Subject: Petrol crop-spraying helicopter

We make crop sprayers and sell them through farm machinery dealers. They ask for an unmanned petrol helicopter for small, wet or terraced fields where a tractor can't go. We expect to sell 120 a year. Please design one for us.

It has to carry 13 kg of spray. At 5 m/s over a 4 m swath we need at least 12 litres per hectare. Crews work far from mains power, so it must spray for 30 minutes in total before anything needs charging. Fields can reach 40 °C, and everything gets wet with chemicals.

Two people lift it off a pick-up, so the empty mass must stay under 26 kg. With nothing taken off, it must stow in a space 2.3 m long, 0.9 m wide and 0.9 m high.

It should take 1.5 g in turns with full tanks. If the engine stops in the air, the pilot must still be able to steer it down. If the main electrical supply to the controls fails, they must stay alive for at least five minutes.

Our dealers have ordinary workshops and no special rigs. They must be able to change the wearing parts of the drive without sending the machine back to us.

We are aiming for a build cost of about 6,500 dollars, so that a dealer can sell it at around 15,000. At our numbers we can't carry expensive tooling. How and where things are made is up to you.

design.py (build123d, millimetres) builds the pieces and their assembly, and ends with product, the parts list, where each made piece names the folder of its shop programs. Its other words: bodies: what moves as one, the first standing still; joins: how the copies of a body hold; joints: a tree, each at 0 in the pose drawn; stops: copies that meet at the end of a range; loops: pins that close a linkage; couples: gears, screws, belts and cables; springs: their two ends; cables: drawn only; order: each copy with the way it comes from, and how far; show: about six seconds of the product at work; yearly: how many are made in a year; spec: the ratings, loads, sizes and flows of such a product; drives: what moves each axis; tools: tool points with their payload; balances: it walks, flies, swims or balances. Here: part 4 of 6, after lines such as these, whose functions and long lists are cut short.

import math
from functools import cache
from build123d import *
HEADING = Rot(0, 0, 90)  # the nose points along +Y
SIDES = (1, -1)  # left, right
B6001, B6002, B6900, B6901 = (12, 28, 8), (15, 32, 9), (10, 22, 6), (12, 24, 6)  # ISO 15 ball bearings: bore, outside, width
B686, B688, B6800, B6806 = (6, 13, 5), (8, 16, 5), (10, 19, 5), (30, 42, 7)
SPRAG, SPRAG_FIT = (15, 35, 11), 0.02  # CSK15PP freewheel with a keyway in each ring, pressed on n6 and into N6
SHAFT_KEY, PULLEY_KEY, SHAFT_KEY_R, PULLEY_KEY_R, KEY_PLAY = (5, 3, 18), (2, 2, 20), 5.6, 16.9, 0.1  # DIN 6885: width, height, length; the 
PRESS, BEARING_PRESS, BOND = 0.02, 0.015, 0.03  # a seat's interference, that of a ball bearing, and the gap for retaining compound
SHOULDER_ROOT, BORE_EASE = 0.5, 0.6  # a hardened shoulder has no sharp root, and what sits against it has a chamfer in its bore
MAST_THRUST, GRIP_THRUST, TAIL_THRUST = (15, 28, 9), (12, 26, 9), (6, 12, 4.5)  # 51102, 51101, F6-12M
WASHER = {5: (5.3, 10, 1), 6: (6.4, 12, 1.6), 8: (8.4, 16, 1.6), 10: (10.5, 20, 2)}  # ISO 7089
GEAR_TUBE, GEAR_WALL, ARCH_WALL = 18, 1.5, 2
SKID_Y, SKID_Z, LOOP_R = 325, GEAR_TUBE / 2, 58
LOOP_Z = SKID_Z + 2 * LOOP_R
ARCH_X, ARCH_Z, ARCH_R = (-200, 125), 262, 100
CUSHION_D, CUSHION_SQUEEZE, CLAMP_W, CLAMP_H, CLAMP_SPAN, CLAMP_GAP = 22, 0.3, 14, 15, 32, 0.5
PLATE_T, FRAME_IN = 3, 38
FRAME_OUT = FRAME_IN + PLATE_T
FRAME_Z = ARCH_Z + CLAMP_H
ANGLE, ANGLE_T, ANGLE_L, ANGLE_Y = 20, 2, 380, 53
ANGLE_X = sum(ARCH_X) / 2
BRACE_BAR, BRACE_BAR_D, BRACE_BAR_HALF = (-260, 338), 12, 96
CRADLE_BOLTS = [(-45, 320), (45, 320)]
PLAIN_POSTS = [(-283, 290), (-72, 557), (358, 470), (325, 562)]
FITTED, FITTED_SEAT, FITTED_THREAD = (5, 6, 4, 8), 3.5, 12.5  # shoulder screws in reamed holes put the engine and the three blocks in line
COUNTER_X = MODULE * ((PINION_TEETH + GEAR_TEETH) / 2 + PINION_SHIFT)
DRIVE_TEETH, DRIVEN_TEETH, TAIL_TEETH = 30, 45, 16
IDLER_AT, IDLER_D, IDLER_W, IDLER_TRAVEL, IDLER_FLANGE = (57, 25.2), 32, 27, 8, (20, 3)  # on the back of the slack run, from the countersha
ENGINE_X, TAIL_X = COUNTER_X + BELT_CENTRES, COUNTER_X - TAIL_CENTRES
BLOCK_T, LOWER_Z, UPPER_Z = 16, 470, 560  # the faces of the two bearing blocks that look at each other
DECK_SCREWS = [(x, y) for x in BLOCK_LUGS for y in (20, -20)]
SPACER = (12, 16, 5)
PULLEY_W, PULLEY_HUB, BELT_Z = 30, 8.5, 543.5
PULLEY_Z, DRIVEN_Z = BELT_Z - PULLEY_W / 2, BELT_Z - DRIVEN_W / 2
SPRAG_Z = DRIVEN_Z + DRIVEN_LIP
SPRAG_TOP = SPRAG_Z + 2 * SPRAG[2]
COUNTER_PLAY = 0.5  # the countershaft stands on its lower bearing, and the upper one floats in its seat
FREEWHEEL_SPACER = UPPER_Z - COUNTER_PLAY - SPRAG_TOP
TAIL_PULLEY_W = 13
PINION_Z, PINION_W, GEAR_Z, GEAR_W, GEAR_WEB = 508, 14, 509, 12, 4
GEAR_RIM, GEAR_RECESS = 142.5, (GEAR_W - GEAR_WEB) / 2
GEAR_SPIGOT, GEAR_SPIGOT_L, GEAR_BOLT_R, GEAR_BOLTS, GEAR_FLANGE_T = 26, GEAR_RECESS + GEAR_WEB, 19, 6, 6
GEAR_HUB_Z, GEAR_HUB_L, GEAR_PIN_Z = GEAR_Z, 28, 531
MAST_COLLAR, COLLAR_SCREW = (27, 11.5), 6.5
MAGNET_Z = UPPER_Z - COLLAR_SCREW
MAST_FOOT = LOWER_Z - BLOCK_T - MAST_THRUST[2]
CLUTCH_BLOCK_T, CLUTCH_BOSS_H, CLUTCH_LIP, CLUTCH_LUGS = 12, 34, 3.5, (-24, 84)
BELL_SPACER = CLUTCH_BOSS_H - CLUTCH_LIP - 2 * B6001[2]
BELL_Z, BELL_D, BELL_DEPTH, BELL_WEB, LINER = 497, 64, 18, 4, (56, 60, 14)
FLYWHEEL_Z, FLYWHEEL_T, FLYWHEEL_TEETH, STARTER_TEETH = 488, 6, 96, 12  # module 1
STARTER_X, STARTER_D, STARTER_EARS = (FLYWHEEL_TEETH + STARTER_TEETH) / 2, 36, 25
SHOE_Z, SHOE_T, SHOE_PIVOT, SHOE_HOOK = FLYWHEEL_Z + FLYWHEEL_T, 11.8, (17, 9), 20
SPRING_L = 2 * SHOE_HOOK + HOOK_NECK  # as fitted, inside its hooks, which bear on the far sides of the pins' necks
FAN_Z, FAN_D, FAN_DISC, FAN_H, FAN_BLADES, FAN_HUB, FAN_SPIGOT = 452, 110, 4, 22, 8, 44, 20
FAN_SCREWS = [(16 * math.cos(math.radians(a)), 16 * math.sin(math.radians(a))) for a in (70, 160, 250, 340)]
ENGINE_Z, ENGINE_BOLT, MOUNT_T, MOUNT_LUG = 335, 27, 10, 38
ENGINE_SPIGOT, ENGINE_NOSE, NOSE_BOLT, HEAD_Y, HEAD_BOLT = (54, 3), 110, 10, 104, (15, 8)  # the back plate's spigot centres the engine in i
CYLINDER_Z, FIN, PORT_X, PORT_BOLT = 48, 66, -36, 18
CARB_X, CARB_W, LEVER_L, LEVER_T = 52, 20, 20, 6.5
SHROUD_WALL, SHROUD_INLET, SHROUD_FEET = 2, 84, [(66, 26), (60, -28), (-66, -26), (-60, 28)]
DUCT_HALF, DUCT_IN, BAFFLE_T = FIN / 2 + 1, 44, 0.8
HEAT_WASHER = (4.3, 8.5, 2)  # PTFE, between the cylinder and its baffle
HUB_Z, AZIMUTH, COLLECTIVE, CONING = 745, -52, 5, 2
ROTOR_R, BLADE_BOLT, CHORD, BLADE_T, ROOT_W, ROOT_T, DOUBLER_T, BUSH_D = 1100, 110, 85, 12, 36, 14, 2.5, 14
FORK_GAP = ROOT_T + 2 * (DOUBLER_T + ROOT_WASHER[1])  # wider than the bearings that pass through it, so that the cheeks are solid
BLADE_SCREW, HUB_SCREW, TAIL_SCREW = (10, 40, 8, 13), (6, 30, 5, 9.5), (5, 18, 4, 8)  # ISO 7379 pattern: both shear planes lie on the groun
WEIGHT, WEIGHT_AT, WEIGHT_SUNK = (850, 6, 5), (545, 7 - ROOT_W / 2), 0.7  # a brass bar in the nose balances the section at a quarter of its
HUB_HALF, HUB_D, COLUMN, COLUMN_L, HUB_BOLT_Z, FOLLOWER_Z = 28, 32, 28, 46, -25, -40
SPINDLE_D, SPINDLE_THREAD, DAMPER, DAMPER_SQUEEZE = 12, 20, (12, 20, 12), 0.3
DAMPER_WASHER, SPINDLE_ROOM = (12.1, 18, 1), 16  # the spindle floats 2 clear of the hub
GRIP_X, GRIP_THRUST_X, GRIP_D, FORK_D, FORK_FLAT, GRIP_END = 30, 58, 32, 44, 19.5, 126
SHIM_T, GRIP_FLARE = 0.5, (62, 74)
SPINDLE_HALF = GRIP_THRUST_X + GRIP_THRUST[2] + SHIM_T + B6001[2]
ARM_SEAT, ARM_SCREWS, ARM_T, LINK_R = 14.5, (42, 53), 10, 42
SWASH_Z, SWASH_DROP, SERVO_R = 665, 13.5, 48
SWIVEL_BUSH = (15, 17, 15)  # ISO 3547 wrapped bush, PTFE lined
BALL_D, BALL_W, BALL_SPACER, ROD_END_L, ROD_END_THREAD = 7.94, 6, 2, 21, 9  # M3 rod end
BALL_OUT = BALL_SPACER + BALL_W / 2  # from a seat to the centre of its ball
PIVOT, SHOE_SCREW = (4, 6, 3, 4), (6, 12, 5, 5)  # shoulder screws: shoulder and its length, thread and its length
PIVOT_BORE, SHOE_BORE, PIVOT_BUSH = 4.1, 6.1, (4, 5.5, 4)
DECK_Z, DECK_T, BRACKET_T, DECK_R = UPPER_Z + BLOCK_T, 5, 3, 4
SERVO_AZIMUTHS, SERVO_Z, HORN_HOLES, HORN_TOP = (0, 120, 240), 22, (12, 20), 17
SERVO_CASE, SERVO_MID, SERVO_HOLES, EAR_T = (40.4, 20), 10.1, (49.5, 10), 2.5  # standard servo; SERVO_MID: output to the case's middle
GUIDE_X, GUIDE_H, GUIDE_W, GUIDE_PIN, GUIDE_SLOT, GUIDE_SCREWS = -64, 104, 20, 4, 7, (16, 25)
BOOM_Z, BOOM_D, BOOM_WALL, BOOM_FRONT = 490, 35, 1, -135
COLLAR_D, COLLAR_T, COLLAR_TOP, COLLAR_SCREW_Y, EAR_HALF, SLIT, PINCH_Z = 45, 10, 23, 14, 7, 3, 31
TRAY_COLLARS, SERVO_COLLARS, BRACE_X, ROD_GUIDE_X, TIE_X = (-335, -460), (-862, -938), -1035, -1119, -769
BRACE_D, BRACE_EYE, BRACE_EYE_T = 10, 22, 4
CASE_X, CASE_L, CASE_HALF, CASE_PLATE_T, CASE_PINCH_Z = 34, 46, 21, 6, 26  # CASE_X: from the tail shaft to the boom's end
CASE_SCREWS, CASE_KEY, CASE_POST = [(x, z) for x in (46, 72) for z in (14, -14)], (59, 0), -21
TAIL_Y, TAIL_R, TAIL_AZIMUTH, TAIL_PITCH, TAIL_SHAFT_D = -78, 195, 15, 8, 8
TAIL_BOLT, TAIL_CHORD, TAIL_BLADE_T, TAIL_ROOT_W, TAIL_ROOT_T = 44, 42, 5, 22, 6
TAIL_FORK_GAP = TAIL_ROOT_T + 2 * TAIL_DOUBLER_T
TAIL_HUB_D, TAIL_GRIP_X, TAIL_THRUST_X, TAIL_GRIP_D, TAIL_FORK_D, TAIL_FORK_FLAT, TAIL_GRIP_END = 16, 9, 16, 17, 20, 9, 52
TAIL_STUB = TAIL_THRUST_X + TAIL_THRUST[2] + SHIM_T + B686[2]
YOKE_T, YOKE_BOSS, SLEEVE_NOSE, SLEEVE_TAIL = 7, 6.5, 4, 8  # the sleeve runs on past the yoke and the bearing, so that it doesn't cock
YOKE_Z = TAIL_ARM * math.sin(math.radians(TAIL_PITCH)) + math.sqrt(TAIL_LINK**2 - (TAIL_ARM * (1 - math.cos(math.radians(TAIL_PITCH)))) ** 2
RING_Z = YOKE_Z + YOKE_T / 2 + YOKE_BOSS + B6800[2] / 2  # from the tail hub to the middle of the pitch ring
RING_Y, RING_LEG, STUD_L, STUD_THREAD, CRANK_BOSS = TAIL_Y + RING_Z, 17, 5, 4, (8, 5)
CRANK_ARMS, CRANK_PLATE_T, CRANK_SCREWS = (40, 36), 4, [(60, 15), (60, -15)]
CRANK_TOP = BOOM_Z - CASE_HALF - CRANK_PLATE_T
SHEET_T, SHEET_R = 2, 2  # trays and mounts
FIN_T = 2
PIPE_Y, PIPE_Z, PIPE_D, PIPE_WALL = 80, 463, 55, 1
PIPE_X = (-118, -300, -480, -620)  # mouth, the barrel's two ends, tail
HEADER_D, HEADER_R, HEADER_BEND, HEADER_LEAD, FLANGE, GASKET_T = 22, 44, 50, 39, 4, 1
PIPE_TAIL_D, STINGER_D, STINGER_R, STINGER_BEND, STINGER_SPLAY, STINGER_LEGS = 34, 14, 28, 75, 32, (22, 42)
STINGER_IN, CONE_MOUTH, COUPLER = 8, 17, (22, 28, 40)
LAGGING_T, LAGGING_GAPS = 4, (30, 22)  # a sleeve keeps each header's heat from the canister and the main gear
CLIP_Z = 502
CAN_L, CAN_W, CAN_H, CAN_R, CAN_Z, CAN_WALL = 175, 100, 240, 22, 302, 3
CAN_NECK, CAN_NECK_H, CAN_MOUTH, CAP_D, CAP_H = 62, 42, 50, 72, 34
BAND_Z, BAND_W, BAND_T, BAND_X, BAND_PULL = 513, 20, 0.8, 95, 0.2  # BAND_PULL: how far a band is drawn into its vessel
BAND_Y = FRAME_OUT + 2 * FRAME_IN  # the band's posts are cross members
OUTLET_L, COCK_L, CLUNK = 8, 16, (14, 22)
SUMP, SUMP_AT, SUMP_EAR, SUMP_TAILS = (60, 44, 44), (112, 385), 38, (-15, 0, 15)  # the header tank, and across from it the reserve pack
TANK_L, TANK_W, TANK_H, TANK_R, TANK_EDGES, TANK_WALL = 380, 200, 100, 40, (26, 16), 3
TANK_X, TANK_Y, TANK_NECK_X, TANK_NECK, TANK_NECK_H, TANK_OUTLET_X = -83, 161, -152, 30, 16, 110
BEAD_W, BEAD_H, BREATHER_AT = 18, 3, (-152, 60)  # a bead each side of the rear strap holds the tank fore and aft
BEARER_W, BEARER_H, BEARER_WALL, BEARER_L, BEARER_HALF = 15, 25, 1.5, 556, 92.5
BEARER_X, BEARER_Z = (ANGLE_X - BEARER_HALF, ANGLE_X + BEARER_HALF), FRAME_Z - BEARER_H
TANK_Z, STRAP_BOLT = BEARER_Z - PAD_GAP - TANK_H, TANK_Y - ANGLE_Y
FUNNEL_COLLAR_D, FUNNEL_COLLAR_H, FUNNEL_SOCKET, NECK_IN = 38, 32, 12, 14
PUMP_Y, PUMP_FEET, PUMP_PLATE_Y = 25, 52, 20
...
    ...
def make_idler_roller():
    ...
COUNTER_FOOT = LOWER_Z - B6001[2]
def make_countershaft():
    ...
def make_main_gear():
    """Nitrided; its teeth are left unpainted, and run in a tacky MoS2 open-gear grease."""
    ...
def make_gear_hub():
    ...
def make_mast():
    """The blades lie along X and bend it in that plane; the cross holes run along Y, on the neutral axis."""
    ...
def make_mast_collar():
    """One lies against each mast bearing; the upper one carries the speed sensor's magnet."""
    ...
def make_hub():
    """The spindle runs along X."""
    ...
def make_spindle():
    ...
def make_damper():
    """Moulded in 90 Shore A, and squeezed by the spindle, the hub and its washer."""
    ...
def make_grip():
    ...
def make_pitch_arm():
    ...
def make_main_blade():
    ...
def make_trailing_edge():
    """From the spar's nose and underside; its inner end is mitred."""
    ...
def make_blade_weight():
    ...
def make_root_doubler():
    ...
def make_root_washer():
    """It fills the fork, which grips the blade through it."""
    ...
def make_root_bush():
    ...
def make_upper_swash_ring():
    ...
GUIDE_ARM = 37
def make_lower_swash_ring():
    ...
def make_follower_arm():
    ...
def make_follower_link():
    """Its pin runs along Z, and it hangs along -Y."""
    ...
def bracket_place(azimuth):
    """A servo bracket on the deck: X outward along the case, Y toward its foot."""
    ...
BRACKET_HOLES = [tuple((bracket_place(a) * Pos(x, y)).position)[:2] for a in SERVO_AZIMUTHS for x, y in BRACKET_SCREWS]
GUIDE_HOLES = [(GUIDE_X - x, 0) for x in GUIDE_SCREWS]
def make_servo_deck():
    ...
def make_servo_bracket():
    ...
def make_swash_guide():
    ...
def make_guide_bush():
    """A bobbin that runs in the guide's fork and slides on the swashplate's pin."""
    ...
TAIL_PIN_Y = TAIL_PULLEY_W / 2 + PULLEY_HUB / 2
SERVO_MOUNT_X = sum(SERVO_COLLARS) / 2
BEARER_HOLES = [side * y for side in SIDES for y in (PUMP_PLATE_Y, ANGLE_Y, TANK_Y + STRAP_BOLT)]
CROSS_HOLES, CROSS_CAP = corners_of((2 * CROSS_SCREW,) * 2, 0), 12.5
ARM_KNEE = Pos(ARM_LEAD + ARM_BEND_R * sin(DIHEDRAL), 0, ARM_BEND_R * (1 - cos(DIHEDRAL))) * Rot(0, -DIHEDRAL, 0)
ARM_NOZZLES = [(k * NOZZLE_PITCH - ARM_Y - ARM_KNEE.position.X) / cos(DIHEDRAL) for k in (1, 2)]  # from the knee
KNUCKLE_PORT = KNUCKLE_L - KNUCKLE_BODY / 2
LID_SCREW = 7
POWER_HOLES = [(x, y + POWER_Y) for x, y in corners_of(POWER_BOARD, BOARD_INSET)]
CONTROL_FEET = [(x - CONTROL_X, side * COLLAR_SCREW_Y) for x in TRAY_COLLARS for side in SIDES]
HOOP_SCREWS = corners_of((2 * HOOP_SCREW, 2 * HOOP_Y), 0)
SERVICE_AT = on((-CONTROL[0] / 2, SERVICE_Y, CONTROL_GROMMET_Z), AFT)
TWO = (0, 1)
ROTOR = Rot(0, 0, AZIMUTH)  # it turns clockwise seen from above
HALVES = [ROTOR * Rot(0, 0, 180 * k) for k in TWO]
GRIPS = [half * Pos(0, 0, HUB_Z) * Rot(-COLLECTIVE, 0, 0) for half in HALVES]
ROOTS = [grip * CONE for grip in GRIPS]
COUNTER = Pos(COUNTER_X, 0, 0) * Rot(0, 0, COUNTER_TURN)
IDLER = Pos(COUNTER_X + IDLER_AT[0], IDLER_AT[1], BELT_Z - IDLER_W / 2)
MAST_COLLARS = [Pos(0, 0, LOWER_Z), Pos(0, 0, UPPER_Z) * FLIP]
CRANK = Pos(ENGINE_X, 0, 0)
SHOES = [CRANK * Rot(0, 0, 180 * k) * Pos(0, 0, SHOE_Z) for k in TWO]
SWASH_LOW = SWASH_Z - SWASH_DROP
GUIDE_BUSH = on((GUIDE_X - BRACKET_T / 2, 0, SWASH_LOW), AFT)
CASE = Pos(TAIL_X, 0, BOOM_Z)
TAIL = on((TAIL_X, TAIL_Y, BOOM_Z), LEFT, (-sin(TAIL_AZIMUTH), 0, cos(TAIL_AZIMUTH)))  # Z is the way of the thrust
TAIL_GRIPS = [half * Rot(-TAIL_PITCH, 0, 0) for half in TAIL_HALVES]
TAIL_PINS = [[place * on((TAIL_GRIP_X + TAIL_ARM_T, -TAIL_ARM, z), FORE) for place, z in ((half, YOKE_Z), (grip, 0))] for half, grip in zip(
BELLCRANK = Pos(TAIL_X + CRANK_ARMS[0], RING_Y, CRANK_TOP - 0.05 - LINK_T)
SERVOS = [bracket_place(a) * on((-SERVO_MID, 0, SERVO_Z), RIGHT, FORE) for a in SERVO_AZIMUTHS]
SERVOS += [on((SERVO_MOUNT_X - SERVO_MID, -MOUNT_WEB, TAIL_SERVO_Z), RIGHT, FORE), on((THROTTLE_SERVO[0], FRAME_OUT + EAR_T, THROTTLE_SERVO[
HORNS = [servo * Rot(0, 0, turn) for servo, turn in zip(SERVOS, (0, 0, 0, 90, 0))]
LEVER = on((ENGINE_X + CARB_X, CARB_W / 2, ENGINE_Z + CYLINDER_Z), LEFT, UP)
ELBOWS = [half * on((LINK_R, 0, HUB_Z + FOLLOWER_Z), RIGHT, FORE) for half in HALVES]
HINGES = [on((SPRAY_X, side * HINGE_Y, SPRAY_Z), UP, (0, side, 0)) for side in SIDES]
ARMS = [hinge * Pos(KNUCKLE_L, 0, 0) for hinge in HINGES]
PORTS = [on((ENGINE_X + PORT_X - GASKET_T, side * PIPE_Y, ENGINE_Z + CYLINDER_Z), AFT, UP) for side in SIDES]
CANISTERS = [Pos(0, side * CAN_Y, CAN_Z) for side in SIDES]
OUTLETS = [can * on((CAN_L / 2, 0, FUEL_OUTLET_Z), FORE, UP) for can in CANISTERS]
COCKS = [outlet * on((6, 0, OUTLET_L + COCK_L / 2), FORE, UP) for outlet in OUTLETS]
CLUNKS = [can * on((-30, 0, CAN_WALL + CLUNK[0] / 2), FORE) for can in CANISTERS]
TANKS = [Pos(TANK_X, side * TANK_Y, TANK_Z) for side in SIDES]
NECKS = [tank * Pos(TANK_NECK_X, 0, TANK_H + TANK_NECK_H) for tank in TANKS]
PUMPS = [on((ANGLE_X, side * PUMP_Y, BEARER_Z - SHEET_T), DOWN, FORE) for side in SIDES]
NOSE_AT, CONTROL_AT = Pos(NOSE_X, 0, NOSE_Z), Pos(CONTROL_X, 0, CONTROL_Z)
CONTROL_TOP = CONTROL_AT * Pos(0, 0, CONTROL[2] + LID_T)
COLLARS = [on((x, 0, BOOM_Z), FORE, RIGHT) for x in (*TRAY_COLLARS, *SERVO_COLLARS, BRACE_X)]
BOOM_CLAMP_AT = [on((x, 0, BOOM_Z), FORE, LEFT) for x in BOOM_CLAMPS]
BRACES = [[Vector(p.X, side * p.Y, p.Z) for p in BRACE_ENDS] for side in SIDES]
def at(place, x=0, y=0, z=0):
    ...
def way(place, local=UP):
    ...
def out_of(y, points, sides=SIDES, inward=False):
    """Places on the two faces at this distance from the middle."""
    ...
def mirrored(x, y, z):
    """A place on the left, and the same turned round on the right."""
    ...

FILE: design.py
def along_x(places, *stations):
    return [place * on((x, 0, 0), FORE) for place in places for x in stations]


def under(places, grip):
    """Where the nuts of these screws stand."""
    return [place * Pos(0, 0, -grip) * FLIP for place in places]


# Links: each end is the seat of its ball and the body that carries it
LINKS = {
    **{f"swash rod {k + 1}": ((HORNS[k] * Pos(HORN_HOLES[1], 0, HORN_TOP), f"swash servo {k + 1}"), (Rot(0, 0, a) * on((SERVO_R - BALL_OUT, 0, SWASH_LOW), FORE), "lower swash ring")) for k, a in enumerate(SERVO_AZIMUTHS)},
    **{f"pitch link {k + 1}": ((HALVES[k] * on((0, BALL_OUT - LINK_R, SWASH_Z), RIGHT), "upper swash ring"), (GRIPS[k] * on((BALL_OUT, -LINK_R, 0), AFT), f"grip {k + 1}")) for k in TWO},
    "throttle link": ((HORNS[4] * Pos(HORN_HOLES[1], 0, HORN_TOP), "throttle servo"), (LEVER * Pos(LEVER_L, 0, LEVER_T), "throttle")),
    "pushrod": ((HORNS[3] * Pos(HORN_HOLES[0], 0, HORN_TOP), "tail servo"), (BELLCRANK * on((0, CRANK_ARMS[1], 0), DOWN), "bellcrank")),
}
ENDS = [(seat_at, carrier, link, at(other[0], z=BALL_OUT)) for link, pair in LINKS.items() for (seat_at, carrier), other in (pair, pair[::-1])]
ENDS += [(HALVES[k] * on((LINK_R - BALL_OUT, 0, SWASH_Z), FORE), "upper swash ring", f"follower link {k + 1}", at(ELBOWS[k])) for k in TWO]
ROD_ENDS = [on(at(s, z=BALL_OUT), back := Vector(at(s, z=BALL_OUT)) - Vector(to), Vector(way(s)).cross(back)) for s, _, _, to in ENDS]
STUDS = {"Swash rod": 24, "Pitch rod": 60, "Throttle rod": 52, "Link stud": 20}


def stud_between(first, length):
    return ROD_ENDS[first] * Pos(0, 0, (length - (ROD_ENDS[first].position - ROD_ENDS[first + 1].position).length) / 2)


BEARINGS = {
    "Mast bearing": (B6002, "6002", [Pos(0, 0, LOWER_Z - B6002[2]), Pos(0, 0, UPPER_Z)]),
    "Shaft bearing": (B6001, "6001", [Pos(COUNTER_X, 0, COUNTER_FOOT), Pos(COUNTER_X, 0, UPPER_Z - COUNTER_PLAY), CRANK * Pos(0, 0, UPPER_Z + CLUTCH_LIP), CRANK * Pos(0, 0, UPPER_Z + CLUTCH_BOSS_H - B6001[2])]),
    "Idler bearing": (B6900, "6900", [IDLER, IDLER * Pos(0, 0, IDLER_W - B6900[2])]),
    "Grip bearing": (B6901, "6901", along_x(GRIPS, GRIP_X)),
    "Fork bearing": (B6001, "6001", along_x(GRIPS, SPINDLE_HALF - B6001[2])),
    "Swash bearing": (B6806, "6806", [Pos(0, 0, SWASH_LOW - B6806[2] / 2)]),
    "Tail bearing": (B688, "688", out_of(CASE_HALF, [(TAIL_X, BOOM_Z)])),
    "Tail grip bearing": (B686, "686", along_x(TAIL_GRIPS, TAIL_GRIP_X, TAIL_STUB - B686[2])),
    "Slider bearing": (B6800, "6800", [TAIL * Pos(0, 0, RING_Z - B6800[2] / 2)]),
}
THRUSTS = {
    "Mast thrust": (MAST_THRUST, "51102", [Pos(0, 0, LOWER_Z - BLOCK_T) * FLIP]),
    "Grip thrust": (GRIP_THRUST, "51101", along_x(GRIPS, GRIP_THRUST_X)),
    "Tail thrust": (TAIL_THRUST, "F6-12M", along_x(TAIL_GRIPS, TAIL_THRUST_X)),
}
STRAP_BOLTS = [Pos(x, side * y, z) for y, z in ((ANGLE_Y, FRAME_Z + ANGLE_T), (TANK_Y + STRAP_BOLT, FRAME_Z)) for x in BEARER_X for side in SIDES]
PLATE_BOLTS = [Pos(x, side * PUMP_PLATE_Y, FRAME_Z) for x in BEARER_X for side in SIDES]
PUMP_BOLTS = [Pos(ANGLE_X + x, y, BEARER_Z) for x, y in corners_of((2 * PUMP_FEET, 2 * PUMP_Y), 0)]
CROSS_CAPS = [Pos(SPRAY_X, side * SKID_Y, z) * turn for z, turn in ((LOOP_Z, FLIP), (SPRAY_Z, Rot(0, 0, 90))) for side in SIDES]
CLIP_BOLTS = out_of(CONTROL[1] / 2 + 2, [(x, CLIP_Z) for x in TRAY_COLLARS])
HUB_BOLT = ROTOR * on((0, COLUMN / 2 + WASHER[6][2], HUB_Z + HUB_BOLT_Z), LEFT)
BRACE_BOLT = COLLARS[4] * on((EAR_HALF + BRACE_EYE_T, PINCH_Z, 0), FORE)
BLADE_BOLTS = [root * Pos(0, 0, FORK_FLAT + WASHER[10][2]) for root in ROOTS]
TAIL_BOLTS = [grip * Pos(TAIL_BOLT, 0, TAIL_FORK_FLAT + WASHER[5][2]) for grip in TAIL_GRIPS]
HINGE_BOLTS = [hinge * Pos(0, 0, KNUCKLE_FLAT) for hinge in HINGES]
DISC_PACK = DISCS * DISC[2] + DISC_CONE - DISC_SET
DISC_STACKS = under(HINGE_BOLTS, 2 * KNUCKLE_FLAT + WASHER[6][2] + DISC_PACK)  # where the two packs meet
CASE_POINTS = [(TAIL_X + x, BOOM_Z + z) for x, z in (*CASE_SCREWS, CASE_KEY)]
CROSS_MEMBERS = [*PLAIN_POSTS, *CRADLE_BOLTS]
HEAD_BOLTS = out_of(HEAD_Y, [(ENGINE_X + side * HEAD_BOLT[0], ENGINE_Z + CYLINDER_Z + HEAD_BOLT[1]) for side in SIDES])
PANEL = {name: NOSE_AT * on((NOSE[0] / 2, *place), FORE, UP) for name, place in (("stop", SWITCH), ("main", MAIN_SWITCH), ("charge", CHARGE_SOCKET))}

CAP_SCREWS = {  # ISO 4762, class 12.9, with threadlocker where there is no lock nut: size, length, places
    "Frame screw": (4, 12, out_of(FRAME_OUT, FRAME_SCREWS)),
    "Post screw": (4, 12, out_of(FRAME_IN, BAND_POSTS, inward=True)),
    "Angle bolt": (4, 12, out_of(FRAME_OUT + ANGLE_T, ANGLE_SCREWS)),
    "Unit bolt": (4, 12, out_of(FRAME_OUT, UNIT_SCREWS[:6], [1]) + out_of(FRAME_OUT, UNIT_SCREWS[4:], [-1])),
    "Arch screw": (4, 30, [Pos(x + a * CLAMP_SPAN / 2, side * ANGLE_Y, FRAME_Z + ANGLE_T) for x in ARCH_X for side in SIDES for a in SIDES]),
    "Engine screw": (5, 20, [CRANK * Pos(x, y, ENGINE_Z - MOUNT_T) * FLIP for x, y in corners_of((2 * ENGINE_BOLT,) * 2, 0)]),
    "Floor screw": (4, 10, [CRANK * Pos(x, y, ENGINE_Z + SHROUD_Z) for x, y in NOSE_SCREWS]),
    "Baffle screw": (4, 10, [bolt * Pos(0, 0, HEAT_WASHER[2] + BAFFLE_T) for bolt in HEAD_BOLTS]),
    "Idler screw": (6, 10, [IDLER * Pos(0, 0, -IDLER_PROUD - WASHER[6][2]) * FLIP]),
    "Tension screw": (6, 25, [IDLER * Pos(0, 0, IDLER_W + IDLER_FLANGE[1] + CLUTCH_BLOCK_T + WASHER[6][2])]),
    "Starter screw": (4, 12, [CRANK * Pos(STARTER_X, side * STARTER_EARS, UPPER_Z + CLUTCH_BLOCK_T + 3) for side in SIDES]),
    "Bell screw": (6, 12, [CRANK * Pos(0, 0, UPPER_Z + CLUTCH_BOSS_H + 1.6)]),
    "Gear screw": (4, 10, [ROTOR * Pos(*polar(GEAR_BOLT_R, 360 * k / GEAR_BOLTS), GEAR_Z + GEAR_RECESS) * FLIP for k in range(GEAR_BOLTS)]),
    "Mast screw": (8, 16, [Pos(0, 0, MAST_FOOT - 2) * FLIP]),
    "Deck screw": (4, 12, [Pos(x, y, DECK_Z + DECK_T) for x, y in DECK_SCREWS]),
    "Bracket screw": (4, 8, [Pos(x, y, DECK_Z + DECK_T + BRACKET_T) for x, y in BRACKET_HOLES + GUIDE_HOLES]),
    "Servo screw": (3, 6, [SERVOS[k] * (Pos(x, y, EAR_T) if k < 4 else Pos(x, y, 0) * FLIP) for k in (0, 1, 2, 4) for x, y in servo_holes()]),
    "Servo bolt": (3, 10, [SERVOS[3] * Pos(x, y, EAR_T) for x, y in servo_holes()]),
    "Link screw": (3, 14, [end[0] * Pos(0, 0, BALL_SPACER + BALL_W) for end in ENDS]),
    "Spindle screw": (8, 20, along_x(GRIPS, SPINDLE_HALF + 2)),
    "Arm screw": (4, 14, [grip * on((x, -ARM_SEAT - 8, 0), RIGHT) for grip in GRIPS for x in ARM_SCREWS]),
    "Pinch screw": (4, 14, [place * on((EAR_HALF, PINCH_Z, 0), FORE) for place in BOOM_CLAMP_AT + COLLARS[:4]] + [CASE * on((CASE_X + CASE_L / 2, -EAR_HALF, CASE_PINCH_Z), RIGHT)]),
    "Brace bolt": (4, 30, [BRACE_BOLT]),
    "Brace screw": (4, 12, out_of(BRACE_BAR_HALF + BRACE_EYE_T, [BRACE_BAR])),
    "Fin screw": (3, 14, out_of(CASE_HALF + CASE_PLATE_T + FIN_T, CASE_POINTS, [1])),
    "Case screw": (3, 12, out_of(CASE_HALF + CASE_PLATE_T, CASE_POINTS, [-1]) + out_of(CASE_HALF + CASE_PLATE_T, [(TAIL_X + CASE_POST, BOOM_Z)], [-1, 1])),
    "Crank plate screw": (3, 10, [Pos(TAIL_X + x, y, CRANK_TOP) * FLIP for x, y in CRANK_SCREWS]),
    "Tail grip screw": (3, 8, along_x(TAIL_GRIPS, TAIL_STUB + 1)),
    "Mount screw": (3, 8, [Pos(x, side * COLLAR_SCREW_Y, CONTROL_Z) for x in SERVO_COLLARS for side in SIDES]),
    "Tray screw": (3, 10, [CONTROL_AT * Pos(x, y, BOX_WALL) for x, y in CONTROL_FEET]),
    "Flange screw": (5, 14, [port * Pos(side * PORT_BOLT, 0, FLANGE) for port in PORTS for side in SIDES]),
    "Clip bolt": (4, 12, CLIP_BOLTS),
    "Cradle screw": (4, 16, out_of(FRAME_OUT + PLATE_T, CRADLE_BOLTS)),
    "Band screw": (4, 14, out_of(BAND_Y + SHEET_T + BAND_T, BAND_POSTS)),
    "Strap bolt": (4, 35, STRAP_BOLTS),
    "Plate bolt": (4, 35, PLATE_BOLTS),
    "Pump bolt": (4, 12, PUMP_BOLTS),
    "Cross screw": (4, 20, [cap * Pos(x, y, CROSS_CAP) for cap in CROSS_CAPS for x, y in CROSS_HOLES]),
    "Hinge bolt": (6, 35, HINGE_BOLTS),
}
SHOULDER_SCREWS = {  # class 12.9: sizes, grams, places
    "Fitted screw": (FITTED, 3.5, out_of(FRAME_OUT, FITTED_SCREWS)),
    "Block screw": (FITTED, 3.5, out_of(FRAME_OUT, TOP_SCREWS)),
    "Hub bolt": (HUB_SCREW, 10.5, [HUB_BOLT]),
    "Blade bolt": (BLADE_SCREW, 39, BLADE_BOLTS),
    "Tail blade bolt": (TAIL_SCREW, 5.3, TAIL_BOLTS),
}
LOCK_NUTS = {  # ISO 10511: size, places
    "Angle nut": (4, under(CAP_SCREWS["Angle bolt"][2], PLATE_T + ANGLE_T)),
    "Unit nut": (4, under(CAP_SCREWS["Unit bolt"][2], PLATE_T + 3)),
    "Servo nut": (3, under(CAP_SCREWS["Servo bolt"][2], EAR_T + SHEET_T)),
    "Hub nut": (5, under([HUB_BOLT], COLUMN + 2 * WASHER[6][2])),
    "Blade nut": (8, under(BLADE_BOLTS, WASHER[10][2] + 2 * FORK_FLAT + WASHER[8][2])),
    "Brace nut": (4, under([BRACE_BOLT], 2 * (EAR_HALF + BRACE_EYE_T))),
    "Tail blade nut": (4, under(TAIL_BOLTS, WASHER[5][2] + 2 * TAIL_FORK_FLAT)),
    "Clip nut": (4, under(CLIP_BOLTS, 2 + SHEET_T)),
    "Strap nut": (4, [Pos(bolt.position.X, bolt.position.Y, BEARER_Z - BAND_T) * FLIP for bolt in STRAP_BOLTS]),
    "Plate nut": (4, under(PLATE_BOLTS, BEARER_H + SHEET_T)),
    "Pump nut": (4, under(PUMP_BOLTS, SHEET_T + 4)),
    "Hinge nut": (6, [stack * Pos(0, 0, DISC_PACK) for stack in DISC_STACKS]),
}
TAPPING_SCREWS = {  # ST2.9: length, places
    "Foot screw": (16, [NOSE_AT * Pos(x, y, -NOSE_TRAY_T) * FLIP for x, y in NOSE_FEET]),
    "Board screw": (9.5, [NOSE_AT * Pos(x, y, POWER_Z + BOARD_T) for x, y in POWER_HOLES] + [CONTROL_AT * Pos(x, y, CONTROL_BOARD_Z + BOARD_T) for x, y in corners_of(CONTROL_BOARD, BOARD_INSET)]),
    "Lid screw": (9.5, [NOSE_AT * Pos(x, y, NOSE[2] + LID_T) for x, y in corners_of(NOSE, LID_SCREW)] + [CONTROL_TOP * Pos(x, y) for x, y in corners_of(CONTROL, LID_SCREW)]),
    "Hoop screw": (9.5, [CONTROL_TOP * Pos(x, y, HOOP_T) for x, y in HOOP_SCREWS]),
    "Shroud screw": (9.5, [CRANK * Pos(x, y, ENGINE_Z + ENGINE_NOSE) * FLIP for x, y in SHROUD_FEET]),
}

PLACES = {
    **{name: entry[-1] for table in (CAP_SCREWS, SHOULDER_SCREWS, LOCK_NUTS, TAPPING_SCREWS) for name, entry in table.items()},
    **{f"{name} {ring}": entry[-1] for name, entry in BEARINGS.items() for ring in ("outer", "inner")},
    **{f"{name} {ring}": entry[-1] for name, entry in THRUSTS.items() for ring in ("race", "washer")},
    # landing gear and frame
    "Skid": [Pos(0, side * SKID_Y, 0) for side in SIDES],
    "Arch": [Pos(x, 0, 0) for x in ARCH_X],
    "Arch cushion": [on((x, side * ANGLE_Y + CLAMP_W / 2, ARCH_Z), LEFT) for x in ARCH_X for side in SIDES],
    **{name: [on((x, side * ANGLE_Y, ARCH_Z), facing, FORE) for x in ARCH_X for side in SIDES] for name, facing in (("Arch saddle", RIGHT), ("Arch cap", LEFT))},
    "Side plate": [on((0, y, 0), RIGHT, FORE) for y in (FRAME_OUT, -FRAME_IN)],
    "Lower angle": mirrored(ANGLE_X, FRAME_OUT, FRAME_Z),
    "Cross member": [on((x, FRAME_IN, z), RIGHT) for x, z in CROSS_MEMBERS] + out_of(FRAME_OUT, BAND_POSTS),
    "Brace bar": out_of(0, [BRACE_BAR], [1]),
    "Bearing block": [Pos(0, 0, LOWER_Z), Pos(0, 0, UPPER_Z) * FLIP],
    "Clutch block": [CRANK * Pos(0, 0, UPPER_Z)],
    "Engine mount": [CRANK * Pos(0, 0, ENGINE_Z)],
    "Nose tray": [NOSE_AT],
    "Boom clamp": BOOM_CLAMP_AT,
    # engine and gearing
    "Engine": [CRANK * Pos(0, 0, ENGINE_Z)],
    "Crankshaft": [CRANK * Pos(0, 0, ENGINE_Z)],
    "Throttle lever": [LEVER],
    "Fan": [CRANK * Pos(0, 0, FAN_Z)],
    "Crank nut": [CRANK * Pos(0, 0, SHOE_Z)],
    **{name: [CRANK * Pos(0, 0, ENGINE_Z)] for name in ("Shroud", "Shroud floor", "Left baffle", "Right baffle")},
    "Heat washer": HEAD_BOLTS,
    "Flywheel": [CRANK * Pos(0, 0, FLYWHEEL_Z)],
    "Flywheel screw": [CRANK * Pos(x, y, SHOE_Z) for x, y in FAN_SCREWS],
    "Clutch shoe": [shoe * Pos(0, 0, 0.1) for shoe in SHOES],
    "Shoe screw": [shoe * Pos(*SHOE_PIVOT, SHOE_SCREW[1]) for shoe in SHOES],
    "Spring pin": [shoe * Pos(0, SHOE_HOOK, 3) for shoe in SHOES],
    "Clutch spring": [CRANK * on((0, -SPRING_L / 2, SHOE_Z + 16), LEFT)],
    "Clutch bell": [CRANK * Pos(0, 0, BELL_Z)],
    "Clutch liner": [CRANK * Pos(0, 0, BELL_Z)],
    "Drive pulley": [CRANK * Pos(0, 0, PULLEY_Z)],
    "Drive pin": [CRANK * on((12, 0, PULLEY_Z - PULLEY_HUB / 2), FORE)],
    "Bell washer": [CRANK * Pos(0, 0, UPPER_Z + CLUTCH_BOSS_H), IDLER * Pos(0, 0, IDLER_W + IDLER_FLANGE[1] + CLUTCH_BLOCK_T)],
    "Starter": [CRANK * Pos(STARTER_X, 0, UPPER_Z + CLUTCH_BLOCK_T)],
    "Drive belt": [Pos(COUNTER_X, 0, BELT_Z)],
    "Idler axle": [IDLER],
    "Idler roller": [IDLER * Pos(0, 0, IDLER_W / 2)],
    "Idler washer": [IDLER * Pos(0, 0, -IDLER_PROUD) * FLIP],
    "Driven pulley": [COUNTER * Pos(0, 0, DRIVEN_Z)],
    "Freewheel": [COUNTER * Pos(0, 0, SPRAG_Z + k * SPRAG[2]) for k in TWO],
    **{name: [COUNTER * on((radius, 0, SPRAG_Z + SPRAG[2]), FORE, UP)] for name, radius in (("Shaft key", SHAFT_KEY_R), ("Pulley key", PULLEY_KEY_R))},
    **{name: [COUNTER * Pos(0, 0, SPRAG_TOP)] for name in ("Circlip", "Freewheel spacer")},
    "Countershaft": [COUNTER * Pos(0, 0, COUNTER_FOOT)],
    "Shaft spacer": [Pos(COUNTER_X, 0, LOWER_Z), CRANK * Pos(0, 0, PULLEY_Z + PULLEY_W)],
    "Bell spacer": [CRANK * Pos(0, 0, UPPER_Z + CLUTCH_LIP + B6001[2])],
    "Bearing sleeve": [CRANK * Pos(0, 0, UPPER_Z + CLUTCH_LIP + B6001[2])],
    "Front tail pulley": [COUNTER * Pos(0, 0, BOOM_Z - TAIL_PULLEY_W / 2)],
    "Pulley pin": [COUNTER * on((10, 0, LOWER_Z + SPACER[2] + PULLEY_HUB / 2), FORE), TAIL * on((0, 10, TAIL_PIN_Y - TAIL_Y), LEFT)],
    "Main gear": [ROTOR * Pos(0, 0, GEAR_Z)],
    "Gear hub": [ROTOR * Pos(0, 0, GEAR_HUB_Z)],
    "Gear pin": [ROTOR * on((0, 12, GEAR_PIN_Z), LEFT)],
    "Magnet": along_x([Pos(0, 0, MAGNET_Z)], MAST_COLLAR[0] / 2 - 2.2),
    "Speed sensor": out_of(FRAME_OUT, [(0, MAGNET_Z)], [1]),
    "Sensor nut": out_of(FRAME_IN, [(0, MAGNET_Z)], [1], inward=True),
    "Mast": [ROTOR * Pos(0, 0, MAST_FOOT)],
    "Mast collar": MAST_COLLARS,
    "Collar screw": [collar * on((-MAST_COLLAR[0] / 2, 0, COLLAR_SCREW), AFT) for collar in MAST_COLLARS],
    "Mast washer": [Pos(0, 0, MAST_FOOT) * FLIP],
    # head and controls
    "Hub": [ROTOR * Pos(0, 0, HUB_Z)],
    "Hub washer": [half * on((0, COLUMN / 2, HUB_Z + HUB_BOLT_Z), LEFT) for half in HALVES],
    "Spindle": along_x([ROTOR * Pos(0, 0, HUB_Z)], -SPINDLE_HALF),
    "Damper": along_x(GRIPS, HUB_HALF - DAMPER[2]),
    "Damper washer": along_x(GRIPS, HUB_HALF),
    "Grip spacer": along_x(GRIPS, HUB_HALF + DAMPER_WASHER[2]),
    "Grip shim": along_x(GRIPS, GRIP_THRUST_X + GRIP_THRUST[2]),
    "Spindle washer": along_x(GRIPS, SPINDLE_HALF),
    "Grip": GRIPS,
    "Pitch arm": GRIPS,
    "Main blade": ROOTS,
    "Trailing edge": [root * Pos(0, -ROOT_W / 2, -ROOT_T / 2) for root in ROOTS],
    "Blade weight": [root * Pos(*WEIGHT_AT, WEIGHT_SUNK - ROOT_T / 2) for root in ROOTS],
    "Root doubler": [root * side * Pos(0, 0, ROOT_T / 2) for root in ROOTS for side in (Pos(), FLIP)],
    "Root washer": [root * side * Pos(0, 0, ROOT_T / 2 + DOUBLER_T) for root in ROOTS for side in (Pos(), FLIP)],
    "Root bush": [root * Pos(0, 0, 0.2 - FORK_GAP / 2) for root in ROOTS],
    "Blade bolt washer": [root * Pos(0, 0, FORK_FLAT) for root in ROOTS],
    "Blade nut washer": under(ROOTS, FORK_FLAT),
    "Swivel bush": [Pos(0, 0, SWASH_Z - SWIVEL_BUSH[2] / 2)],
    "Swivel ball": [Pos(0, 0, SWASH_Z)],
    "Swivel race": [Pos(0, 0, SWASH_Z)],
    "Upper swash ring": [ROTOR * Pos(0, 0, SWASH_Z)],
    "Lower swash ring": [Pos(0, 0, SWASH_LOW)],
    "Guide pin": [on((10 - GUIDE_ARM, 0, SWASH_LOW), AFT)],
    "Guide bush": [GUIDE_BUSH],
    "Follower arm": [half * Pos(0, 0, HUB_Z + FOLLOWER_Z) for half in HALVES],
    "Follower link": ELBOWS,
    "Pivot screw": [
        *[half * on((0, COLUMN / 2 + PIVOT[1], HUB_Z + FOLLOWER_Z), LEFT) for half in HALVES],
        *[elbow * Pos(0, 0, PIVOT[1] / 2) for elbow in ELBOWS],
        *[pins[k] * Pos(0, 0, PIVOT[1]) for k in TWO for pins in TAIL_PINS],
        BELLCRANK * Pos(0, 0, -0.05) * FLIP,
    ],
    "Pivot bush": [*[half * on((0, COLUMN / 2 + 1, HUB_Z + FOLLOWER_Z), LEFT) for half in HALVES], BELLCRANK * Pos(0, 0, 1)],
    "Servo deck": [Pos(0, 0, DECK_Z)],
    "Servo bracket": [bracket_place(a) for a in SERVO_AZIMUTHS],
    "Swash guide": [Pos(GUIDE_X, 0, DECK_Z + DECK_T)],
    "Servo": SERVOS,
    "Servo horn": HORNS,
    "Rod end": ROD_ENDS,
    "Rod end ball": [end[0] * on((0, 0, BALL_OUT), FORE, LEFT) for end in ENDS],
    "Rod nut": under(ROD_ENDS[:12], ROD_END_L),
    "Link spacer": [end[0] for end in ENDS],
    "Swash rod": [stud_between(k, STUDS["Swash rod"]) for k in (0, 2, 4)],
    "Pitch rod": [stud_between(k, STUDS["Pitch rod"]) for k in (6, 8)],
    "Throttle rod": [stud_between(10, STUDS["Throttle rod"])],
    "Link stud": [end * Pos(0, 0, ROD_END_THREAD - ROD_END_L) for end in ROD_ENDS[12:]],
    "Pushrod": [ROD_ENDS[12] * Pos(0, 0, -ROD_END_L) * FLIP],
    # tail
    "Tail boom": [CASE * Pos(CASE_X, 0, 0)],
    "Tail belt": [Pos(COUNTER_X, 0, BOOM_Z)],
    "Boom collar": COLLARS,
    "Rod guide": [on((ROD_GUIDE_X, 0, BOOM_Z), FORE, LEFT)],
    "Cable tie": [on((TIE_X, 0, BOOM_Z), FORE, DOWN)],
    "Brace": [on(a + (b - a).normalized() * BRACE_EYE, b - a) for a, b in BRACES],
    "Brace eye": [on(a, (b - a).cross(Vector(0, (b - a).Y, 0)), b - a) for pair in BRACES for a, b in (pair, pair[::-1])],
    "Tail case": [CASE],
    "Tail plate": out_of(CASE_HALF, [(TAIL_X, BOOM_Z)], inward=True),
    "Tail post": [CASE * on((CASE_POST, CASE_HALF, 0), RIGHT)],
    "Fin": [CASE * on((0, CASE_HALF + CASE_PLATE_T + FIN_T, 0), RIGHT, FORE)],
    "Tail shaft": [TAIL],
    "Rear tail pulley": [TAIL * Pos(0, 0, TAIL_PULLEY_W / 2 - TAIL_Y) * FLIP * Rot(0, 0, 90)],
    "Long tail spacer": [TAIL * Pos(0, 0, -CASE_HALF - TAIL_Y)],
    "Short tail spacer": [TAIL * Pos(0, 0, TAIL_PULLEY_W / 2 + PULLEY_HUB - TAIL_Y)],
    "Tail hub": [TAIL],
    "Tail hub pin": [TAIL * on((0, TAIL_HUB_D / 2, 0), LEFT)],
    "Tail grip": TAIL_GRIPS,
    "Tail shim": along_x(TAIL_GRIPS, TAIL_THRUST_X + TAIL_THRUST[2]),
    "Tail washer": along_x(TAIL_GRIPS, TAIL_STUB),
    "Tail blade": [grip * Pos(TAIL_BOLT, 0, 0) for grip in TAIL_GRIPS],
    "Tail doubler": [grip * side * Pos(TAIL_BOLT, 0, TAIL_ROOT_T / 2) for grip in TAIL_GRIPS for side in (Pos(), FLIP)],
    "Tail bush": [grip * Pos(TAIL_BOLT, 0, 0.1 - TAIL_FORK_GAP / 2) for grip in TAIL_GRIPS],
    "Tail bolt washer": [grip * Pos(TAIL_BOLT, 0, TAIL_FORK_FLAT) for grip in TAIL_GRIPS],
    "Slider sleeve": [TAIL * Pos(0, 0, YOKE_Z - YOKE_T / 2 - SLEEVE_NOSE)],
    "Slider yoke": [TAIL * Pos(0, 0, YOKE_Z)],
    "Tail link": [on(at(yoke, z=0.05), way(yoke), grip.position - yoke.position) for yoke, grip in TAIL_PINS],

    "Pitch ring": [on((TAIL_X, RING_Y, BOOM_Z), LEFT, AFT)],
    "Ball stud": [on((TAIL_X, RING_Y, BOOM_Z - RING_LEG), DOWN)],
    "Bellcrank": [BELLCRANK],
    "Bellcrank plate": [Pos(TAIL_X, 0, CRANK_TOP)],
    "Servo mount": [Pos(SERVO_MOUNT_X, 0, BOOM_Z + COLLAR_TOP)],
    "Antenna": [Pos(SERVO_MOUNT_X, 0, CONTROL_Z)],
    # exhaust and fuel
    "Port gasket": [port * Pos(0, 0, -GASKET_T) for port in PORTS],
    "Header flange": PORTS,
    "Header": [on(at(port), UP, AFT) for port in PORTS],
    "Header sleeve": [on(at(port, z=LAGGING_GAPS[0]), UP, AFT) for port in PORTS],
    "Pipe coupler": [on((PIPE_X[0] + COUPLER[2] / 2, side * PIPE_Y, PIPE_Z), AFT) for side in SIDES],
    "Coupler clip": [on((PIPE_X[0] + x, side * PIPE_Y, PIPE_Z), AFT) for x in (16, -8) for side in SIDES],
    "Front cone": [on((PIPE_X[0], side * PIPE_Y, PIPE_Z), AFT) for side in SIDES],
    "Pipe barrel": [on((PIPE_X[1], side * PIPE_Y, PIPE_Z), AFT) for side in SIDES],
    "Rear cone": [on((PIPE_X[3], side * PIPE_Y, PIPE_Z), FORE) for side in SIDES],
    "Tail pipe": [on((PIPE_X[3] + STINGER_IN, side * PIPE_Y, PIPE_Z), (0, side * sin(STINGER_SPLAY), -cos(STINGER_SPLAY)), AFT) for side in SIDES],
    "Pipe clip": [place for x in TRAY_COLLARS for place in mirrored(x, PIPE_Y, PIPE_Z)],
    "Cradle": mirrored(0, FRAME_OUT, CAN_Z),
    "Canister": CANISTERS,
    "Canister neck": [can * Pos(0, 0, CAN_H) for can in CANISTERS],
    "Canister cap": [can * Pos(0, 0, CAN_H + CAN_NECK_H) for can in CANISTERS],
    "Fuel barb": OUTLETS,
    "Fuel cock": [outlet * Pos(0, 0, OUTLET_L) for outlet in OUTLETS],
    "Cock lever": COCKS,
    "Clunk": CLUNKS,
    "Header tank": [on((SUMP_AT[0], FRAME_IN, SUMP_AT[1]), RIGHT, UP)],
    "Band strip": out_of(BAND_Y, [(0, BAND_Z)]),
    "Canister band": mirrored(0, BAND_Y + SHEET_T, BAND_Z),
    # sprayer
    "Bearer": [Pos(x, 0, BEARER_Z + BEARER_H / 2) for x in BEARER_X],
    "Crush sleeve": [Pos(x, y, BEARER_Z) for x in BEARER_X for y in BEARER_HOLES],
    "Vessel pad": [on((x, side * TANK_Y, BEARER_Z), DOWN, LEFT) for x in BEARER_X for side in SIDES] + out_of(BAND_Y + SHEET_T, [(0, BAND_Z)]),
    "Spray tank": TANKS,
    "Tank strap": [Pos(x, side * TANK_Y, BEARER_Z) for x in BEARER_X for side in SIDES],
    "Tank neck": [neck * Pos(0, 0, -TANK_NECK_H) for neck in NECKS],
    "Tank cap": NECKS[:1],
    "Breather": [tank * Pos(*BREATHER_AT, TANK_H) for tank in TANKS],
    "Funnel collar": NECKS[1:],
    "Funnel": [NECKS[1] * Pos(0, 0, FUNNEL_COLLAR_H - NECK_IN - FUNNEL_SOCKET)],
    "Strainer": [tank * on((TANK_OUTLET_X, 0, 0), DOWN, (0, -side, 0)) for tank, side in zip(TANKS, SIDES)],
    "Pump plate": [Pos(ANGLE_X, 0, BEARER_Z)],
    "Pump": PUMPS,
    "Cross block": [Pos(SPRAY_X, side * SKID_Y, LOOP_Z) for side in SIDES],
    "Cross cap": CROSS_CAPS,
    "Centre tube": [Pos(SPRAY_X, 0, SPRAY_Z)],
    "Inner knuckle": [hinge * HALF_TURN for hinge in HINGES],
    "Left knuckle": HINGES[:1],
    "Right knuckle": HINGES[1:],
    "Hinge washer": under(HINGE_BOLTS, 2 * KNUCKLE_FLAT),
    "Disc spring": [stack * turn * Pos(0, 0, k * DISC[2]) for turn, side in zip((FLIP, Pos()), SIDES) for k in range(DISCS)[::-side] for stack in DISC_STACKS],
    "Spray arm": ARMS,
    "Tip plug": along_x([arm * ARM_KNEE for arm in ARMS], ARM_L),
    "Nozzle": [on((SPRAY_X, 0, SPRAY_Z), UP, LEFT)] + [arm * ARM_KNEE * Pos(x, 0, 0) for arm in ARMS for x in ARM_NOZZLES],
    "Feed saddle": [on((SPRAY_X, side * FEED_Y, SPRAY_Z), FORE, LEFT) for side in SIDES],
    "Hose barb": [hinge * Pos(x, 0, KNUCKLE_FLAT) for x in (-KNUCKLE_PORT, KNUCKLE_PORT) for hinge in HINGES],
    # electrics
    "Ignition module": [on((IGNITION[0], FRAME_IN, IGNITION[1]), RIGHT, UP)],
    "Starter relay": [on((RELAY[0], FRAME_IN, RELAY[1]), RIGHT, UP)],
    "Regulator": [on((REGULATOR[0], -FRAME_IN, REGULATOR[1]), LEFT, UP)],
    "Reserve pack": [on((SUMP_AT[0], -FRAME_IN, SUMP_AT[1]), LEFT, UP)],
    "Loom clip": out_of(FRAME_IN, [(x, LOOM_Z) for x in LOOM_CLIPS], inward=True) + out_of(FRAME_OUT, [(x, THROTTLE_LEAD_Z) for x in THROTTLE_CLIPS], [1]),
    "Nose box": [NOSE_AT],
    "Nose lid": [NOSE_AT * Pos(0, 0, NOSE[2])],
    "Battery": [NOSE_AT * Pos(0, BATTERY_Y, NOSE_FLOOR)],
    "Battery pad": [NOSE_AT * Pos(0, BATTERY_Y, NOSE[2]) * FLIP],
    "Power board": [NOSE_AT * Pos(0, POWER_Y, POWER_Z)],
    **{name: [PANEL[key] * Pos(0, 0, -BOX_WALL)] for name, key in (("Stop switch", "stop"), ("Main switch", "main"), ("Charge socket", "charge"))},
    **{name: [PANEL[key]] for name, key in (("Switch nut", "stop"), ("Main switch nut", "main"), ("Socket nut", "charge"))},
    "Grommet": [NOSE_AT * on((-NOSE[0] / 2, y, z), AFT) for y, z in NOSE_GROMMETS] + [CONTROL_AT * on((side * CONTROL[0] / 2, 0, CONTROL_GROMMET_Z), (side, 0, 0)) for side in SIDES],
    "Controller tray": [CONTROL_AT],
    "Controller box": [CONTROL_AT],
    "Service cover": [CONTROL_AT * SERVICE_AT],
    "Controller lid": [CONTROL_AT * Pos(0, 0, CONTROL[2])],
    "Controller board": [CONTROL_AT * Pos(0, 0, CONTROL_BOARD_Z)],
    "Receiver": [CONTROL_AT * Pos(-10, 0, CONTROL[2]) * FLIP],
    "Gel pad": [CONTROL_TOP],
    "Inertial unit": [CONTROL_TOP * Pos(0, 0, IMU_PAD)],
    "Inertial plug": [CONTROL_TOP * on((-IMU[0] / 2, 0, IMU_PAD + IMU[2] / 2), AFT)],
    "Hoop": [CONTROL_TOP * Pos(0, side * HOOP_Y) for side in SIDES],
    "Hoop pad": [CONTROL_TOP * Pos(0, side * HOOP_Y, IMU_PAD + IMU[2]) for side in SIDES],
}


def copies(name, piece):
    return [HEADING * place * piece for place in PLACES[name]]


def cap_screws(name):
    return copies(name, make_cap_screw(*CAP_SCREWS[name][:2]))


def shoulder_screws(name):
    return copies(name, make_shoulder_screw(*SHOULDER_SCREWS[name][0]))


def lock_nuts(name):
    return copies(name, make_nut(LOCK_NUTS[name][0]))


def tapping_screws(name):
    return copies(name, make_tapping_screw(TAPPING_SCREWS[name][0]))


if __name__ == "__main__":
    assembly = Compound(children=[
        *copies("Skid", make_skid()),  # Skid
        *copies("Arch", make_arch()),  # Arch
        *copies("Arch cushion", make_grommet(CUSHION_D + 2 * CUSHION_SQUEEZE, GEAR_TUBE, CLAMP_W)),  # Arch cushion
        *copies("Arch saddle", make_arch_saddle()),  # Arch saddle
        *copies("Arch cap", make_arch_cap()),  # Arch cap
        *copies("Side plate", make_side_plate()),  # Side plate
        *copies("Lower angle", make_lower_angle()),  # Lower angle
        *copies("Cross member", make_cross_member()),  # Cross member
        *copies("Brace bar", make_brace_bar()),  # Brace bar
        *copies("Bearing block", make_bearing_block()),  # Bearing block
        *copies("Clutch block", make_clutch_block()),  # Clutch block
        *copies("Engine mount", make_engine_mount()),  # Engine mount
        *copies("Nose tray", make_nose_tray()),  # Nose tray
        *copies("Boom clamp", make_boom_clamp()),  # Boom clamp
        *copies("Engine", make_engine()),  # Engine
        *copies("Crankshaft", make_crankshaft()),  # Crankshaft
        *copies("Throttle lever", make_throttle_lever()),  # Throttle lever
        *copies("Fan", make_fan()),  # Fan
        *copies("Crank nut", make_nut(10, 8.4)),  # Crank nut
        *copies("Shroud", make_shroud()),  # Shroud
        *copies("Shroud floor", make_shroud_floor()),  # Shroud floor
        *copies("Left baffle", make_left_baffle()),  # Left baffle
        *copies("Right baffle", make_right_baffle()),  # Right baffle
        *copies("Heat washer", make_ring(*HEAT_WASHER)),  # Heat washer
        *copies("Flywheel", make_flywheel()),  # Flywheel
        *copies("Flywheel screw", make_countersunk_screw(4, 14)),  # Flywheel screw
        *copies("Clutch shoe", make_clutch_shoe()),  # Clutch shoe
        *copies("Shoe screw", make_shoulder_screw(*SHOE_SCREW)),  # Shoe screw
        *copies("Spring pin", make_spring_anchor()),  # Spring pin
        *copies("Clutch spring", make_clutch_spring()),  # Clutch spring
        *copies("Clutch bell", make_clutch_bell()),  # Clutch bell
        *copies("Clutch liner", make_clutch_liner()),  # Clutch liner
        *copies("Drive pulley", make_pulley(DRIVE_TEETH, PULLEY_W, B6001[0], 24, 4, DRIVE_PHASE)),  # Drive pulley
        *copies("Drive pin", make_spring_pin(4, 24)),  # Drive pin
        *copies("Bell washer", make_ring(6.4, 16, 1.6)),  # Bell washer
        *copies("Starter", make_starter()),  # Starter
        *copies("Drive belt", make_drive_belt()),  # Drive belt
        *copies("Idler axle", make_idler_axle()),  # Idler axle
        *copies("Idler roller", make_idler_roller()),  # Idler roller
        *copies("Idler washer", make_ring(*WASHER[6])),  # Idler washer
        *copies("Driven pulley", make_driven_pulley()),  # Driven pulley
        *copies("Freewheel", make_freewheel()),  # Freewheel
        *copies("Shaft key", make_key(*SHAFT_KEY)),  # Shaft key
        *copies("Pulley key", make_key(*PULLEY_KEY)),  # Pulley key
        *copies("Circlip", make_circlip()),  # Circlip
        *copies("Freewheel spacer", make_ring(SPACER[0] + 0.1, 17, FREEWHEEL_SPACER)),  # Freewheel spacer
        *copies("Countershaft", make_countershaft()),  # Countershaft
        *copies("Shaft spacer", make_ring(SPACER[0] + 0.1, *SPACER[1:])),  # Shaft spacer
        *copies("Bell spacer", make_ring(SPACER[0] + 0.1, SPACER[1], BELL_SPACER)),  # Bell spacer
        *copies("Bearing sleeve", make_ring(24, B6001[1] - 0.2, BELL_SPACER)),  # Bearing sleeve
        *copies("Front tail pulley", make_pulley(TAIL_TEETH, TAIL_PULLEY_W, B6001[0], 22, 3, ease=BORE_EASE)),  # Front tail pulley
        *copies("Pulley pin", make_spring_pin(3, 20)),  # Pulley pin
        *copies("Main gear", make_main_gear()),  # Main gear
        *copies("Gear hub", make_gear_hub()),  # Gear hub
        *copies("Gear pin", make_spring_pin(5, 24)),  # Gear pin
        *copies("Magnet", make_ring(0, 4, 2)),  # Magnet
        *copies("Speed sensor", make_speed_sensor()),  # Speed sensor
        *copies("Sensor nut", make_nut(8, 4)),  # Sensor nut
        *copies("Mast", make_mast()),  # Mast
        *copies("Mast collar", make_mast_collar()),  # Mast collar
        *copies("Collar screw", make_set_screw(5, 6)),  # Collar screw
        *copies("Mast washer", make_ring(8.4, 24, 2)),  # Mast washer
        *copies("Hub", make_hub()),  # Hub
        *copies("Hub washer", make_ring(*WASHER[6])),  # Hub washer
        *copies("Spindle", make_spindle()),  # Spindle
        *copies("Damper", make_damper()),  # Damper
        *copies("Damper washer", make_ring(*DAMPER_WASHER)),  # Damper washer
        *copies("Grip spacer", make_ring(SPINDLE_D + 0.1, 15.6, GRIP_X - HUB_HALF - DAMPER_WASHER[2])),  # Grip spacer
        *copies("Grip shim", make_ring(SPINDLE_D + 0.1, 15.6, SHIM_T)),  # Grip shim
        *copies("Spindle washer", make_ring(8.4, 15, 2)),  # Spindle washer
        *copies("Grip", make_grip()),  # Grip
        *copies("Pitch arm", make_pitch_arm()),  # Pitch arm
        *copies("Main blade", make_main_blade()),  # Main blade
        *copies("Trailing edge", make_trailing_edge()),  # Trailing edge
        *copies("Blade weight", make_blade_weight()),  # Blade weight
        *copies("Root doubler", make_root_doubler()),  # Root doubler
        *copies("Root bush", make_root_bush()),  # Root bush
        *copies("Root washer", make_root_washer()),  # Root washer
        *copies("Blade bolt washer", make_ring(*WASHER[10])),  # Blade bolt washer
        *copies("Blade nut washer", make_ring(*WASHER[8])),  # Blade nut washer
        *copies("Swivel bush", make_pin(SWIVEL_BUSH[1] + 2 * PRESS, SWIVEL_BUSH[2], SWIVEL_BUSH[0])),  # Swivel bush
        *copies("Swivel ball", make_swivel_ball()),  # Swivel ball
        *copies("Swivel race", make_swivel_race()),  # Swivel race
        *copies("Upper swash ring", make_upper_swash_ring()),  # Upper swash ring
        *copies("Lower swash ring", make_lower_swash_ring()),  # Lower swash ring
        *copies("Guide pin", make_pin(GUIDE_PIN, 50)),  # Guide pin
        *copies("Guide bush", make_guide_bush()),  # Guide bush
        *copies("Follower arm", make_follower_arm()),  # Follower arm
        *copies("Follower link", make_follower_link()),  # Follower link
        *copies("Pivot screw", make_shoulder_screw(*PIVOT)),  # Pivot screw
        *copies("Pivot bush", make_ring(PIVOT_BUSH[0] + 0.05, PIVOT_BUSH[1] + 0.05, PIVOT_BUSH[2])),  # Pivot bush
        *copies("Servo deck", make_servo_deck()),  # Servo deck
        *copies("Servo bracket", make_servo_bracket()),  # Servo bracket
        *copies("Swash guide", make_swash_guide()),  # Swash guide
        *copies("Servo", make_servo()),  # Servo
        *copies("Servo horn", make_servo_horn()),  # Servo horn
        *copies("Rod end", make_rod_end()),  # Rod end
        *copies("Rod end ball", make_rod_end_ball()),  # Rod end ball
        *copies("Rod nut", make_nut(3, 2.4)),  # Rod nut
        *copies("Link spacer", make_ring(3.1, 4.5, BALL_SPACER)),  # Link spacer
        *copies("Swash rod", make_stud(STUDS["Swash rod"])),  # Swash rod
        *copies("Pitch rod", make_stud(STUDS["Pitch rod"])),  # Pitch rod
        *copies("Throttle rod", make_stud(STUDS["Throttle rod"])),  # Throttle rod
